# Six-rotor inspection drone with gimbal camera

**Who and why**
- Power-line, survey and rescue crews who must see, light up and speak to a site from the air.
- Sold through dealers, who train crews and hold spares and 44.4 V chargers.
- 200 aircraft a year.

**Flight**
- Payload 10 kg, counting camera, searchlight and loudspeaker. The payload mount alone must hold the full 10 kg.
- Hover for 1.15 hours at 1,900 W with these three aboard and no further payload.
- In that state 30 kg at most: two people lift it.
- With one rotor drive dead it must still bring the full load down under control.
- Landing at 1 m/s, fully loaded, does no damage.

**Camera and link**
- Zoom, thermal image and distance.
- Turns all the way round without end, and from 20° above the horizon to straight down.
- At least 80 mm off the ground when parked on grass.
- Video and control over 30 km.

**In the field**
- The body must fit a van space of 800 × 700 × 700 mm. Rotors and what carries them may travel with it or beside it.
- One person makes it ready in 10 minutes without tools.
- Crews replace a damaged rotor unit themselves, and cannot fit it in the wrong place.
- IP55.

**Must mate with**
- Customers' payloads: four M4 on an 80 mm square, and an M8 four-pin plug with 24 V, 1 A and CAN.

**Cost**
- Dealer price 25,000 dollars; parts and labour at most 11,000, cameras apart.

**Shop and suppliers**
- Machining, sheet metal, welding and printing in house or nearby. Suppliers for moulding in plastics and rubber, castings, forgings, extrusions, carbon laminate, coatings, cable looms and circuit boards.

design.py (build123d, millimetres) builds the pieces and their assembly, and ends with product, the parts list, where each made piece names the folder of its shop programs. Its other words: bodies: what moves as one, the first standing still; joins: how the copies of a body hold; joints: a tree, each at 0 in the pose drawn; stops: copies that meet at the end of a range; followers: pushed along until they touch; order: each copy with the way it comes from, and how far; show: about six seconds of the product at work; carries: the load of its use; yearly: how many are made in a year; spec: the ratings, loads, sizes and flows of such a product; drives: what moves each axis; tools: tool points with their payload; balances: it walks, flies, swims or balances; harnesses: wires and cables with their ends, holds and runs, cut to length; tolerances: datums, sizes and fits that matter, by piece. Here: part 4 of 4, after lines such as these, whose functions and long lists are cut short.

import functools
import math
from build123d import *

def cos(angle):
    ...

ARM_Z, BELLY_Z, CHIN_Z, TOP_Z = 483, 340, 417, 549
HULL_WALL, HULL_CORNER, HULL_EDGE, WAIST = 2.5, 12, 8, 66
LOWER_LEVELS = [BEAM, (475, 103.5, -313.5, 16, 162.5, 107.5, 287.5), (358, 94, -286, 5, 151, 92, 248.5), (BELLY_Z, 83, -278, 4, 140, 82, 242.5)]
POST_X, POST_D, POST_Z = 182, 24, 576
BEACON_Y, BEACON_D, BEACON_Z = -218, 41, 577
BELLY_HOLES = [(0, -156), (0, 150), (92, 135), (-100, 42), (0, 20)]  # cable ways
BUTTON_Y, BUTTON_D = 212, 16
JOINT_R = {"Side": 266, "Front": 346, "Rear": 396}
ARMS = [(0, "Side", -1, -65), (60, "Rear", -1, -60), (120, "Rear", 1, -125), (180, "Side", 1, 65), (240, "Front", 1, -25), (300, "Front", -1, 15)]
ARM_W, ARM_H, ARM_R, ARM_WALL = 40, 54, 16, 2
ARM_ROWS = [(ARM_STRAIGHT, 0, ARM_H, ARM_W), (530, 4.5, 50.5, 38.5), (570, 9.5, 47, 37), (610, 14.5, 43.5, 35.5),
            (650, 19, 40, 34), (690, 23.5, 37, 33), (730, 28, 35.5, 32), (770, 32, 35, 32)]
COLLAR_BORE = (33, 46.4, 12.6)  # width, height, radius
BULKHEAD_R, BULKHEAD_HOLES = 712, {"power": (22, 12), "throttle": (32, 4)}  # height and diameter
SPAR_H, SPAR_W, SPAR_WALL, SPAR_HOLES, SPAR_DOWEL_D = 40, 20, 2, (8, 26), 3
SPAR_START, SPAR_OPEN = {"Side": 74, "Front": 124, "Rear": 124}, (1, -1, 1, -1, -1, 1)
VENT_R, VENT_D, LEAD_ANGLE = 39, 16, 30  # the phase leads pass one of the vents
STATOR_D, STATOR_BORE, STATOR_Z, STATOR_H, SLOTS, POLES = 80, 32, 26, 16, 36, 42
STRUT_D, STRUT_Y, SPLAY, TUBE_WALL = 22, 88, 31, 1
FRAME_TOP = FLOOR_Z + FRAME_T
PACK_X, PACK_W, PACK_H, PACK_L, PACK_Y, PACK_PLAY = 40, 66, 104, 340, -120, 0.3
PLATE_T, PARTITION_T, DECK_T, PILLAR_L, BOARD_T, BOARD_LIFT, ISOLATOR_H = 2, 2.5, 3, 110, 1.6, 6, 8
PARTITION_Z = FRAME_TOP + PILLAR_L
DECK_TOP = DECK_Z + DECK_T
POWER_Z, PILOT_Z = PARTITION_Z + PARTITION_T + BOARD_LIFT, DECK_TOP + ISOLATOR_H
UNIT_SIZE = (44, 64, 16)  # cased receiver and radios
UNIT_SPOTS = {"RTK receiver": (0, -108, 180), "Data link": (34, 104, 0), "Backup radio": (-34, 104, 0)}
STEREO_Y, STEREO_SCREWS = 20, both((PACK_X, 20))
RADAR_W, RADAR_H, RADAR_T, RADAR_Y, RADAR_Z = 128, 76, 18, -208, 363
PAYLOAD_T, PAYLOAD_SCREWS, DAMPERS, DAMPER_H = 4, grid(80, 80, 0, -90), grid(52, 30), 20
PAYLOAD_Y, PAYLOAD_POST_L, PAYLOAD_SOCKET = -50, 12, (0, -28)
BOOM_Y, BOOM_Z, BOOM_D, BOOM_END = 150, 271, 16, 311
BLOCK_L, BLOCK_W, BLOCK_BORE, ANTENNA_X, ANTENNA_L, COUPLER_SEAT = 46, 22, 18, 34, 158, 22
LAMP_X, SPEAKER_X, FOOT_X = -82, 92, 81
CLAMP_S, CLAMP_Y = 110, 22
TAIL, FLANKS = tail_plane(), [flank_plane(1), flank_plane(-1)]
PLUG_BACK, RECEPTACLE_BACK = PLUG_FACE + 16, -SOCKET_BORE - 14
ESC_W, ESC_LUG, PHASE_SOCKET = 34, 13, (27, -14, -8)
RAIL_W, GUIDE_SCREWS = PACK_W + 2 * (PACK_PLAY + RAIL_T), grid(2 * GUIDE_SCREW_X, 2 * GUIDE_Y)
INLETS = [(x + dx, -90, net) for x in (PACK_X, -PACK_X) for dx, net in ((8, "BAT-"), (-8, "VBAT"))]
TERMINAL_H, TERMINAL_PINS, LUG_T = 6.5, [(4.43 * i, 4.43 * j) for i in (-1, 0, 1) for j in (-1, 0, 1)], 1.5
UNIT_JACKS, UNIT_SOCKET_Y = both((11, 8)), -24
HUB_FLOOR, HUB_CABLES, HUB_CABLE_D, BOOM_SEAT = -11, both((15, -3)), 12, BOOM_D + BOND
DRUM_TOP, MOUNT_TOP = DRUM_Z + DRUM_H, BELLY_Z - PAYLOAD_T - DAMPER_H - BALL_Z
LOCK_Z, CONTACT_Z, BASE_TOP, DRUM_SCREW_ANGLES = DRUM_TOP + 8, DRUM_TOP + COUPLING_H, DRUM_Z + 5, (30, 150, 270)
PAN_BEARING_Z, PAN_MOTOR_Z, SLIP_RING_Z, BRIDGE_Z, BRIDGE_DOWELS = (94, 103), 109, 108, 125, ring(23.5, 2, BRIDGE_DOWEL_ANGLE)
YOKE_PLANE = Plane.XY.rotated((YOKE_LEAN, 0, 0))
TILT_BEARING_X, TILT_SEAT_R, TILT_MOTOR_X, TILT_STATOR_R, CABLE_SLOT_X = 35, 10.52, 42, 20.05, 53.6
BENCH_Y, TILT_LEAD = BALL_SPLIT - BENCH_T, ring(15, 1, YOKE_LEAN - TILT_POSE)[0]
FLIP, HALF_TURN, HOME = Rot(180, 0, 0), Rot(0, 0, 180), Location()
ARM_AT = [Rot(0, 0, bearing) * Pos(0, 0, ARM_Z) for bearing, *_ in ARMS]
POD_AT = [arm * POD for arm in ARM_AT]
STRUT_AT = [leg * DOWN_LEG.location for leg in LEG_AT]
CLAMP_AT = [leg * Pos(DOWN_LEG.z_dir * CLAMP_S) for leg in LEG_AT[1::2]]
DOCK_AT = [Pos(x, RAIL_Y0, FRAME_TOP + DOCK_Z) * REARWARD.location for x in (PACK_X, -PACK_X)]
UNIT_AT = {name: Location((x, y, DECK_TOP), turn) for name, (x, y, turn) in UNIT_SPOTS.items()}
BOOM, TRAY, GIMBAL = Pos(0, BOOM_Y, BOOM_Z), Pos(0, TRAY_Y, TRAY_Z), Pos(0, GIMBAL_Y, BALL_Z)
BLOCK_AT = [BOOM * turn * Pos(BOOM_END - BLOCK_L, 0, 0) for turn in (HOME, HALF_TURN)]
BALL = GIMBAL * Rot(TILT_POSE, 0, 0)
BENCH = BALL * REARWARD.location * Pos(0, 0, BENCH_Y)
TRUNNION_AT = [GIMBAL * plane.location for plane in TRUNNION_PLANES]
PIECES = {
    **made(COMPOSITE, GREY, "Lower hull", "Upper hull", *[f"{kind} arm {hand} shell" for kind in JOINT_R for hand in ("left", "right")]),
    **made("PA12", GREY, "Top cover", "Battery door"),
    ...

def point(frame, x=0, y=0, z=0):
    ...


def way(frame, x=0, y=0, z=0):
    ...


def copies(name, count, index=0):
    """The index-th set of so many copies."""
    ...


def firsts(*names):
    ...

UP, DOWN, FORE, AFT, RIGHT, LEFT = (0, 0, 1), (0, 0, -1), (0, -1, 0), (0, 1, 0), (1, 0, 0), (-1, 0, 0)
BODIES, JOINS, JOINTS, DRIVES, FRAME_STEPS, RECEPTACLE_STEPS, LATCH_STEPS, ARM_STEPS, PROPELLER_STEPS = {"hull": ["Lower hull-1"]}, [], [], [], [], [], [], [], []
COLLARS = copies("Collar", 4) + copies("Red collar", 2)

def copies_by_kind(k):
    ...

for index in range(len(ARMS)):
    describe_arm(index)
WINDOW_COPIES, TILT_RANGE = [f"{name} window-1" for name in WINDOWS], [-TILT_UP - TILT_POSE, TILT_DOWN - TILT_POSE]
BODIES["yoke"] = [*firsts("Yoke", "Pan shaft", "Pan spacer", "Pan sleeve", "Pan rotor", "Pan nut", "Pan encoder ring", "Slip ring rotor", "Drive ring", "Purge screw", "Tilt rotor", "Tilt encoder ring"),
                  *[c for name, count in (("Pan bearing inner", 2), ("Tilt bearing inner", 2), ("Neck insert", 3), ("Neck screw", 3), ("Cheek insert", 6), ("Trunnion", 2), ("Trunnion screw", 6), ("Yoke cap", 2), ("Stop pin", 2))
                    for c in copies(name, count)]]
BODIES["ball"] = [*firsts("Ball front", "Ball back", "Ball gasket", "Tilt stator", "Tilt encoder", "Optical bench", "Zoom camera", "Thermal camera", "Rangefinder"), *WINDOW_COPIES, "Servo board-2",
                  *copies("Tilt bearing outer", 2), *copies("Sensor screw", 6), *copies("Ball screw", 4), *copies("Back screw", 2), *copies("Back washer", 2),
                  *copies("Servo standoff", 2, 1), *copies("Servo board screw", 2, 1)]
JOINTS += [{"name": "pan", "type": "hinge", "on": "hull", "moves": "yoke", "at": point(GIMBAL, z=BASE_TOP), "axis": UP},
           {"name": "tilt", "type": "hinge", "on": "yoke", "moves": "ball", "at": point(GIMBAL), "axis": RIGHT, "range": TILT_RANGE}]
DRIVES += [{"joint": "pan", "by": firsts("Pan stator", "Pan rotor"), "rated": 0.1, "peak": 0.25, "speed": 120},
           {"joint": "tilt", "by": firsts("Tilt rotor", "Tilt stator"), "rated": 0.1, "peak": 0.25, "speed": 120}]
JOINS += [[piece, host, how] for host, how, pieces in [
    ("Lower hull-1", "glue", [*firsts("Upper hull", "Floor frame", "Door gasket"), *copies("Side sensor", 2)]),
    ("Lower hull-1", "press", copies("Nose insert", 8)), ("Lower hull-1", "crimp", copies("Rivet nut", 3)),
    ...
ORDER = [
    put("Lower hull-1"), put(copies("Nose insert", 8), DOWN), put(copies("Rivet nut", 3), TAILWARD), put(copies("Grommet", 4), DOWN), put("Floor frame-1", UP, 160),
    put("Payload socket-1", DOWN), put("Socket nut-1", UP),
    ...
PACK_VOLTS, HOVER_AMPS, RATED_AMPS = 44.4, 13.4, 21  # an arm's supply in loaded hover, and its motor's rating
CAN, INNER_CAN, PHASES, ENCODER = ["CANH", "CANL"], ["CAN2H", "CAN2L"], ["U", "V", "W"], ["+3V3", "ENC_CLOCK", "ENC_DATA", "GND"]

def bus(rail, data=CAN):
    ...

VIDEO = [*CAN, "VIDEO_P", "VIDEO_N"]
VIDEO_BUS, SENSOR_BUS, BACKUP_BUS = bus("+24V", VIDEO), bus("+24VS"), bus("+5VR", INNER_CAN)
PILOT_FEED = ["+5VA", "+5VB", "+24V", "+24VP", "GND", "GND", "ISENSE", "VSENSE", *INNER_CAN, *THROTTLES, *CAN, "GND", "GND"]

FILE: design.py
POWER_SOCKETS = {"Searchlight": ("J5", -16, 93, bus("+24VL")), "Loudspeaker": ("J6", 16, 93, bus("+24VH")), "Payload": ("J9", 0, -95, bus("+24VX")),
                 "Battery 1": ("J7", 16, -95, INNER_CAN), "Battery 2": ("J8", -16, -95, INNER_CAN)}
PILOT_SOCKETS = {"Radar": ("J2", -42, -28, SENSOR_BUS), "Gimbal": ("J3", -22, -28, bus("+24VG", VIDEO)), "RTK receiver": ("J4", 0, -28, bus("+24VR")), "Backup receiver": ("J5", 22, -28, BACKUP_BUS),
                 "Stereo camera": ("J6", 42, -28, SENSOR_BUS), "Side sensor 1": ("J7", 44, 28, SENSOR_BUS), "Data link": ("J8", 28, 28, bus("+24VR", VIDEO)), "Backup radio": ("J9", -28, 28, BACKUP_BUS),
                 "Side sensor 2": ("J10", -44, 28, SENSOR_BUS)}
HARNESSES = []
# Free lengths between the ends and holds of each harness
FREE = {"Socket power": {"Side": [110], "Rear": [125, 100], "Front": [160, 47]}, "Socket throttle": {"Side": [162], "Rear": [145, 98], "Front": [177, 47]},
        "Arm power": {"Side": [73, 125, 130, 84, 110, 60], "Rear": [73, 120, 84, 110, 60], "Front": [73, 95, 75, 84, 110, 60]},
        "Arm throttle": {"Side": [74, 125, 130, 85, 110, 49], "Rear": [74, 120, 85, 110, 49], "Front": [74, 95, 75, 85, 110, 49]},
        "Phase leads": [42], "Battery lead": [165], "Battery data": [160], "Side sensor lead": [100, 175], "Satellite coax": [220, 165], "Boom coax": [385, 110, 138],
        "Loudspeaker lead": [345, 75], "Searchlight lead": [345, 75],
        "Whip coax": [44, 410], "Stub coax": [44, 400], "Button lead": [150], "Autopilot feed": [95], "RTK receiver lead": [85], "Data link lead": [85], "Backup radio lead": [85],
        "Backup receiver lead": [150, 115], "Stereo lead": [150, 130, 145], "Radar lead": [190, 145], "Payload lead": [160, 70], "Gimbal tail": [90], "Gimbal feed": [70, 120, 145],
        "Slip ring lead": [60], "Pan motor lead": [52], "Pan encoder lead": [57],
        "Yoke loom": [167, 71, 45], "Tilt motor lead": [60], "Tilt encoder lead": [70], "Zoom camera lead": [50], "Thermal camera lead": [32], "Rangefinder lead": [55]}
COLOURS = {"VBAT": "red", "+24V": "red", "+5V": "orange", "+3V3": "orange", "GND": "black", "BAT-": "black",
           "CANH": "yellow", "CANL": "green", "CAN2H": "yellow", "CAN2L": "green", "VIDEO": "white", "VSENSE": "white", "U": "blue", "V": "yellow", "W": "brown"}


def colour(net):
    return next((name for start, name in COLOURS.items() if net.startswith(start)), "white")


def on_board(board_copy, reference):
    return {"board": board_copy, "ref": reference, "keyed": "label"}


def end(copy, by, frame, at, out, row=None, **more):
    return {"on": copy, "by": by, "at": point(frame, *at), "out": way(frame, *out), **({"row": way(frame, *row)} if row else {}), **more}


def hold(copy, frame, at, along, by="glue", **more):
    return {**({"tie": copy} if by == "tie" else {"by": by, "on": copy}), "at": point(frame, *at), "along": way(frame, *along), **more}


def on_flank(side, y, z, stand_off):
    """Tape on the hull's inner wall, for a run that leads away from the waist."""
    _, nose_x, nose_y, _, half, tail_x, tail_y = LOWER_LEVELS[1]
    waist = Vector(side * half, math.copysign(WAIST, y), z)
    along = (Vector(side * tail_x, tail_y, z) if y > 0 else Vector(side * nose_x, nose_y, z)) - waist
    return hold("Lower hull-1", HOME, waist + along * ((y - waist.Y) / along.Y) - Vector(side * (HULL_WALL + stand_off), 0), along.normalized(), "tape")


def on_deck(x, y, along):
    return hold("Deck-1", HOME, (x, y, DECK_TOP + 1.6), along, "tape")


def on_partition(x, y):
    """Tape on the partition's front or rear edge, for a run that rises past it."""
    return hold("Partition-1", HOME, (x, y, PARTITION_Z + PARTITION_T / 2), UP, "tape")


def led(frame, *points):
    return [point(frame, *p) for p in points]


def load(net, amps):
    return amps if net.startswith(("+", "VBAT")) or net in ("BAT-", "GND", *PHASES) else 0.02


def wires(nets, size, amps):
    return {"wires": [[net, f"a.{pin}", f"b.{pin}", f"{size} {colour(net)}", load(net, amps)] for pin, net in enumerate(nets, 1)]}


def twisted_pairs(nets, amps):
    cores = [[net, str(pin), str(pin), colour(net), load(net, amps)] for pin, net in enumerate(nets, 1)]
    return {"cables": [{"kind": f"{len(nets)}x0.14 twisted-pair cable", "d": 2 + 0.2 * len(nets), "from": "a", "to": "b", "cores": cores}]}


COAX = {"cables": [{"kind": "coax RG178", "d": 1.8, "from": "a", "to": "b"}]}


def harness(name, after, a, route, b, conductors, cover=None, kind=None):
    """One run from end a to end b, along points and through holds."""
    free = FREE[name.rstrip(" 123456")]
    lengths = iter(free[kind] if kind else free)
    run, holds = ["a", next(lengths)], {}
    for stop in route:
        if isinstance(stop, dict):
            holds[f"h{len(holds) + 1}"] = stop
            run += [f"h{len(holds)}", next(lengths)]
        else:
            run.append(stop)
    runs = [{"via": [*run, "b"], **({"cover": cover} if cover else {})}]
    HARNESSES.append({"name": name, "after": after, "ends": {"a": a, "b": b}, "holds": holds, "runs": runs, **conductors})


def wire_arm(k):
    n, (bearing_angle, kind, *_), pod, arm = k + 1, ARMS[k], POD_AT[k], ARM_AT[k]
    side, joint, controller, (left, _, spar) = math.copysign(1, cos(bearing_angle)), JOINT_R[kind], f"Speed controller-{k + 1}", copies_by_kind(k)
    stations = [(r, *ARM_ROWS[0][1:]) for r in {"Side": [408], "Front": [458], "Rear": []}[kind]] + [ARM_ROWS[1], ARM_ROWS[3]]
    for what, reference, drop, stand_off, pitch, plug, conductors in (("power", 10 + n, -4, 6.2, 7, "XT60", wires(["GND", f"VBAT{n}"], "AWG12 silicone", RATED_AMPS)),
                                                                      ("throttle", 20 + n, 8, 2.4, 1.5, "M5 3", twisted_pairs([f"ESC{n}", "GND"], 0.02))):
        in_hull = [[side * x, y, ARM_Z + drop] for x, y in {"Side": [(118, 28)], "Rear": [(98 - 2 * drop, 112)], "Front": [(98 - 2 * drop, -90)]}[kind]]
        if kind != "Side":
            in_hull.append(hold(spar, arm, (215, SPAR_OPEN[k] * (SPAR_WALL + stand_off - SPAR_W / 2), drop), RIGHT, "tape"))
        in_arm = [hold(COLLARS[k], arm, (joint + 25, 0, math.copysign(COLLAR_BORE[1] / 2 - stand_off, drop)), RIGHT)]
        in_arm += [hold(left, arm, (r, width / 2 - ARM_WALL - stand_off, rise + 0.6 * drop), (1, 0, 0.12 * (rise > 0))) for r, rise, _, width in stations]
        in_arm.append(hold(left, arm, (BULKHEAD_R, 0, BULKHEAD_HOLES[what][0]), RIGHT))
        harness(f"Socket {what} {n}", "Power board screw-1", on_board("Power board-1", f"J{reference}"), in_hull,
                end(f"Arm receptacle-{n}", "lead", arm, (joint + RECEPTACLE_BACK, 0, drop), LEFT, AFT, pitch=pitch), conductors, kind=kind)
        harness(f"Arm {what} {n}", f"Pod web-{n}", end(f"Arm plug-{n}", "lead", arm, (joint + PLUG_BACK, 0, drop), RIGHT, AFT, pitch=pitch),
                in_arm, end(controller, plug, pod, (-ESC_W / 2, 0, 0.7 * drop - 4.5), LEFT, AFT, after=f"Controller screw-{2 * n}"), conductors, "braid" if what == "power" else None, kind)
    harness(f"Phase leads {n}", f"Controller screw-{2 * n}", end(f"Winding-{n}", "lead", pod * Rot(0, 0, LEAD_ANGLE), (36.8, 0, STATOR_Z - 3), DOWN, AFT, pitch=3.8), [],
            end(controller, "MR60", pod, PHASE_SOCKET, AFT, DOWN, fitted_in_place=True), wires(PHASES, "AWG14 silicone", RATED_AMPS))  # silicone wire of this size bears 29 A


def wire_hull():
    deck, power = "Deck screw-1", "Power board screw-1"

    def pilot(name):
        return on_board("Autopilot board-1", PILOT_SOCKETS[name][0])

    def on_power(name):
        return on_board("Power board-1", POWER_SOCKETS[name][0])

    def jack(unit, index):
        x, z = UNIT_JACKS[index]
        return end(f"{unit}-1", "SMA", UNIT_AT[unit], (x, UNIT_SIZE[1] / 2 + 6, z), AFT, fitted_in_place=True)

    for k, side in enumerate((1, -1)):
        n, flank = k + 1, FLANKS[k].location
        for number in (2 * n - 1, 2 * n):
            x, y, net = INLETS[number - 1]
            harness(f"Battery lead {number}", power, end(f"Battery socket-{n}", "lead", DOCK_AT[k], (x - side * PACK_X, 3, -16), DOWN), [[x, -172, 432]],
                    end(f"Power terminal-{number}", "ring M5", HOME, (x, y, POWER_Z + BOARD_T + TERMINAL_H), FORE, UP), wires([net], "16 mm2 silicone", 6 * HOVER_AMPS))
        harness(f"Battery data {n}", power, end(f"Battery socket-{n}", "lead", DOCK_AT[k], (0, -6, -16), DOWN), [[side * 24, -152, 432], [side * 18, -120, 492]],
                on_power(f"Battery {n}"), twisted_pairs(INNER_CAN, 0))
        harness(f"Side sensor lead {n}", deck, end(f"Side sensor-{n}", "lead", flank, (0, 0, -16), DOWN), [[side * 104, 145, 428], on_flank(side, 105, 462, 2.6), [side * 120, 66, 505], [side * 70, 44, 530]],
                pilot(f"Side sensor {n}"), twisted_pairs(SENSOR_BUS, 0.05))
        harness(f"Satellite coax {n}", deck, end(f"Satellite antenna-{n}", "lead", HOME, (side * POST_X, 0, POST_Z - 6), DOWN),
                [[side * (POST_X + 3), 0, 522], [side * 170, 0, 507.5], [side * 135, -14, 508], on_deck(side * 66, -88, (-0.5 * side, -0.87, 0)), [side * 38, -190, 510]], jack("RTK receiver", 1 - k), COAX)
        harness(f"Boom coax {n}", deck, end(f"Link antenna-{n}", "lead", BLOCK_AT[k], (ANTENNA_X - 1.5, 0, -2), LEFT),
                [[side * 150, BOOM_Y, BOOM_Z], [side * 30, BOOM_Y + 1, BOOM_Z], [side * 3, BOOM_Y + 3, 305], [side * 1.6, BOOM_Y + 2.5, 342],
                 hold(f"Battery rail-{n}", HOME, (side * (PACK_X - RAIL_W / 2 - 1.2), BOOM_Y + 3, FRAME_TOP + 12), UP, "tape"), on_partition(side * 1.2, 123.5), [20 + 10 * side, 190, 496]],
                jack("Data link", k), COAX)
        payload, (x, y) = ("Loudspeaker", "Searchlight")[k], HUB_CABLES[k]
        harness(f"{payload} lead", power, end(f"{payload}-1", "M5 4", TRAY, (side * (FOOT_X - 26), -6, 8), (-side, 0, 0), keyed="label"),
                [[side * 15, 137, 172], [x, 139, 225], [x, BOOM_Y + y, 250], [x, BOOM_Y + y, 264], [side * 2, BOOM_Y - 2, 338], [side * 2.5, 136, 410], on_partition(side * 4.5, 123.8), [side * 12, 110, 496]],
                on_power(payload), twisted_pairs(POWER_SOCKETS[payload][3], 0.85))
    harness("Whip coax", deck, end("Whip antenna-1", "lead", CLAMP_AT[0], (0, CLAMP_Y, 7), UP),
            [hold("Strut-2", STRUT_AT[1], (0, -12, 65), DOWN, "tie"), [*BELLY_HOLES[2], 335], [92, 150, 400], [82, 198, 452], [66, 214, 484], [10, 218, 497], [-22, 190, 510]], jack("Backup radio", 0), COAX)
    harness("Stub coax", deck, end("Stub antenna-1", "lead", CLAMP_AT[1], (0, CLAMP_Y, 7), UP),
            [hold("Strut-4", STRUT_AT[3], (0, -12, 65), DOWN, "tie"), [*BELLY_HOLES[3], 335], [-96, 80, 400], [-86, 150, 428], [-82, 195, 456], [-66, 205, 495]], jack("Backup radio", 1), COAX)
    harness("Button lead", power, end("Power button-1", "solder", HOME, (0, BUTTON_Y, TOP_Z - 24), DOWN, RIGHT, pitch=4), [[0, 170, 496], [0, 115, 497]],
            on_board("Power board-1", "J4"), wires(["KEY", "KEYED"], "AWG26 silicone", 0), "twisted")
    harness("Autopilot feed", deck, on_board("Power board-1", "J3"), [[0, 60, 515], [0, 44, 538]], on_board("Autopilot board-1", "J1"), wires(PILOT_FEED, "AWG26 silicone", 1.1))
    for unit, (x, y, _) in UNIT_SPOTS.items():
        nets = PILOT_SOCKETS[unit][3]
        harness(f"{unit} lead", deck, pilot(unit), [[0.9 * x, y / 2, 544]], end(f"{unit}-1", f"JST GH {len(nets)}", UNIT_AT[unit], (0, UNIT_SOCKET_Y, UNIT_SIZE[2]), UP, RIGHT), twisted_pairs(nets, 0.6))
    harness("Backup receiver lead", deck, end("Backup receiver-1", "lead", HOME, (0, BEACON_Y, BEACON_Z - 6), DOWN), [[12, -195, 528], on_deck(40, -116, AFT), [26, -50, 538]],
            pilot("Backup receiver"), twisted_pairs(BACKUP_BUS, 0.2))
    harness("Stereo lead", deck, end("Stereo camera-1", "lead", HOME, (0, STEREO_Y, BELLY_Z), UP), [[-2, 0, 364], [-3, PAYLOAD_SOCKET[1], 362], hold("Floor frame-1", HOME, (0, -STRUT_Y - 20, FRAME_TOP + 1.8), FORE, "tape"), [4, -134, 385],
            on_partition(6.5, -123.8), [24, -88, 495], [40, -60, 522]],
            pilot("Stereo camera"), twisted_pairs(SENSOR_BUS, 0.13))
    harness("Radar lead", deck, end("Radar-1", "lead", HOME, (-6, RADAR_Y, 328), AFT), [[-2.5, -156, 342], on_partition(-6.5, -123.8), [-24, -88, 495], [-40, -60, 522]], pilot("Radar"), twisted_pairs(SENSOR_BUS, 0.17))
    harness("Payload lead", power, end("Payload socket-1", "lead", HOME, (*PAYLOAD_SOCKET, BELLY_Z + 8), UP), [[2, -80, 410], on_partition(2.2, -123.8), [2, -110, 496]],
            on_power("Payload"), twisted_pairs(POWER_SOCKETS["Payload"][3], 1))
    harness("Gimbal tail", "Bridge screw-1", on_board("Servo board-1", "J1"), led(GIMBAL, (-28, 22, 128), (-14, 9, 131), (-5, 3, 137)),
            end("Contact pads-1", "lead", GIMBAL, (0, 0, CONTACT_Z - 5), DOWN), wires(VIDEO_BUS, "AWG28 PTFE", 0.65), "twisted")
    harness("Gimbal feed", deck, end("Contact block-1", "lead", GIMBAL, (2.5, 11, MOUNT_TOP + 1), UP),
            [[2.5, -156, 342], hold("Lower hull-1", HOME, (8, -182.3, 372), (0, -0.39, 0.92), "tape"), on_partition(-2.2, -123.8), [-9, -96, 494], [-22, -60, 522]],
            pilot("Gimbal"), wires(["+24V>+24VG", *VIDEO_BUS[1:]], "AWG28 PTFE", 0.65), "twisted")


def wire_gimbal():
    pan, ball, fine = "Bridge screw-1", "Ball screw-1", "AWG30 PTFE"
    yoke, trunnion = GIMBAL * YOKE_PLANE.location, TRUNNION_AT[1]
    harness("Slip ring lead", pan, end("Slip ring-1", "lead", GIMBAL, (0, 6.2, BRIDGE_Z + 5.3), AFT), [], on_board("Servo board-1", "J2"), wires(VIDEO_BUS, fine, 0.5))
    harness("Pan motor lead", pan, end("Pan stator-1", "lead", GIMBAL, (8, 13, PAN_MOTOR_Z + 7), UP), led(GIMBAL, (13, 23, 130)), on_board("Servo board-1", "J3"), wires(PHASES, fine, 0.25))
    harness("Pan encoder lead", pan, end("Pan encoder-1", "lead", GIMBAL, (-4, 17, BRIDGE_Z), (0, 0.7, 0.7)), led(GIMBAL, (-9, 42, 127)), on_board("Servo board-1", "J4"), wires(ENCODER, fine, 0.02))
    # The slip ring's rotor comes with leads, to which the loom is spliced
    harness("Yoke loom", ball, end("Slip ring rotor-1", "solder", GIMBAL, (0, 0, SLIP_RING_Z - 6), DOWN, RIGHT, pitch=1),
            [*led(GIMBAL, (0, 0, 78), (0, 14, 67.5), (-2, 32, 60.5)), *led(yoke, (-18, 66, 0), (-38, 57, 0), (-48, 49, 0), (-54, 41, 0), (-55, 26, 0)),
             hold("Trunnion-2", trunnion, (11, 0, CABLE_SLOT_X + 1.4), LEFT, after="Trunnion screw-4"), *led(trunnion, (0, 0, 44), (0, 0, 33)), *led(BALL, (-25, 9, 6)), hold("Optical bench-1", BENCH, (-31, -20.5, 1), UP),
             *led(BENCH, (-25, -17, 24))], {**on_board("Servo board-2", "J1"), "fitted_in_place": True}, wires(VIDEO_BUS, fine, 0.5))
    for name, unit, side, reference, nets, amps in (("Tilt motor lead", "Tilt stator-1", 1, "J3", PHASES, 0.25), ("Tilt encoder lead", "Tilt encoder-1", -1, "J4", ENCODER, 0.02)):
        harness(name, ball, end(unit, "lead", BALL, (side * TILT_MOTOR_X, *TILT_LEAD), (-side, 0, 0)), led(BENCH, (side * 35, -11, 1), (side * 28, -8 * side, 23)),
                {**on_board("Servo board-2", reference), "fitted_in_place": True}, wires(nets, fine, amps))
    harness("Zoom camera lead", ball, on_board("Servo board-2", "J2"), led(BENCH, (7, 22, 25)), end("Zoom camera-1", "JST GH 6", BENCH, (12, 31, 0), UP, RIGHT), wires(VIDEO_BUS, fine, 0.38))
    for unit, at, out, over, socket in (("Thermal camera", (15, 8, 24), RIGHT, [], (24, -4, -1.5)), ("Rangefinder", (-16, -16, -7), UP, [(0, -17, 3), (17, -17, 11)], (24, -16, -1.5))):
        harness(f"{unit} lead", "Sensor screw-1", end(f"{unit}-1", "lead", BALL, at, out), led(BALL, *over), end("Zoom camera-1", "JST GH 4", BALL, socket, UP, AFT), wires(["+5V", "DATA_P", "DATA_N", "GND"], fine, 0.2))


for index in range(len(ARMS)):
    wire_arm(index)
wire_hull()
wire_gimbal()


def flight(turns, **gimbal):
    return {"move": {**{f"rotor {k + 1}": (-1) ** k * 360 * turns for k in range(len(ARMS))}, **gimbal}, "seconds": 1.5, "steady": True}


product = {
    "name": "Hexacopter inspection drone with gimbal camera",
    "yearly": 200,
    "pieces": PIECES, "bodies": BODIES, "joins": JOINS, "joints": JOINTS, "drives": DRIVES, "order": ORDER, "harnesses": HARNESSES,
    "stops": [{"joint": "tilt", "at": angle, "between": firsts("Ball front", "Stop pin")} for angle in TILT_RANGE],
    "followers": [{"joint": f"hasp {n}", "between": [f"Latch hasp-{n}", f"Keeper-{n}"], "toward": -1} for n in range(1, len(ARMS) + 1)],
    "tolerances": {"together": [[plate, f"{kind} spar"] for plate in ("Partition", "Deck") for kind in JOINT_R]},
    "balances": True,
    "tools": [{"on": "Payload plate-1", "at": [0, PAYLOAD_Y, BELLY_Z - PAYLOAD_T - PAYLOAD_POST_L], "payload_kg": 10}],
    "carries": [{"on": copies("Payload post", 4), "newtons": 100}],
    "show": [flight(3, pan=-70, tilt=30), flight(6, pan=70, tilt=78), flight(9, pan=150, tilt=-20), flight(12, pan=0, tilt=0)],
    "spec": {"grams": 22500, "volts": 44.4, "watts": 1900, "run_hours": 1.15, "ip": 55},
}
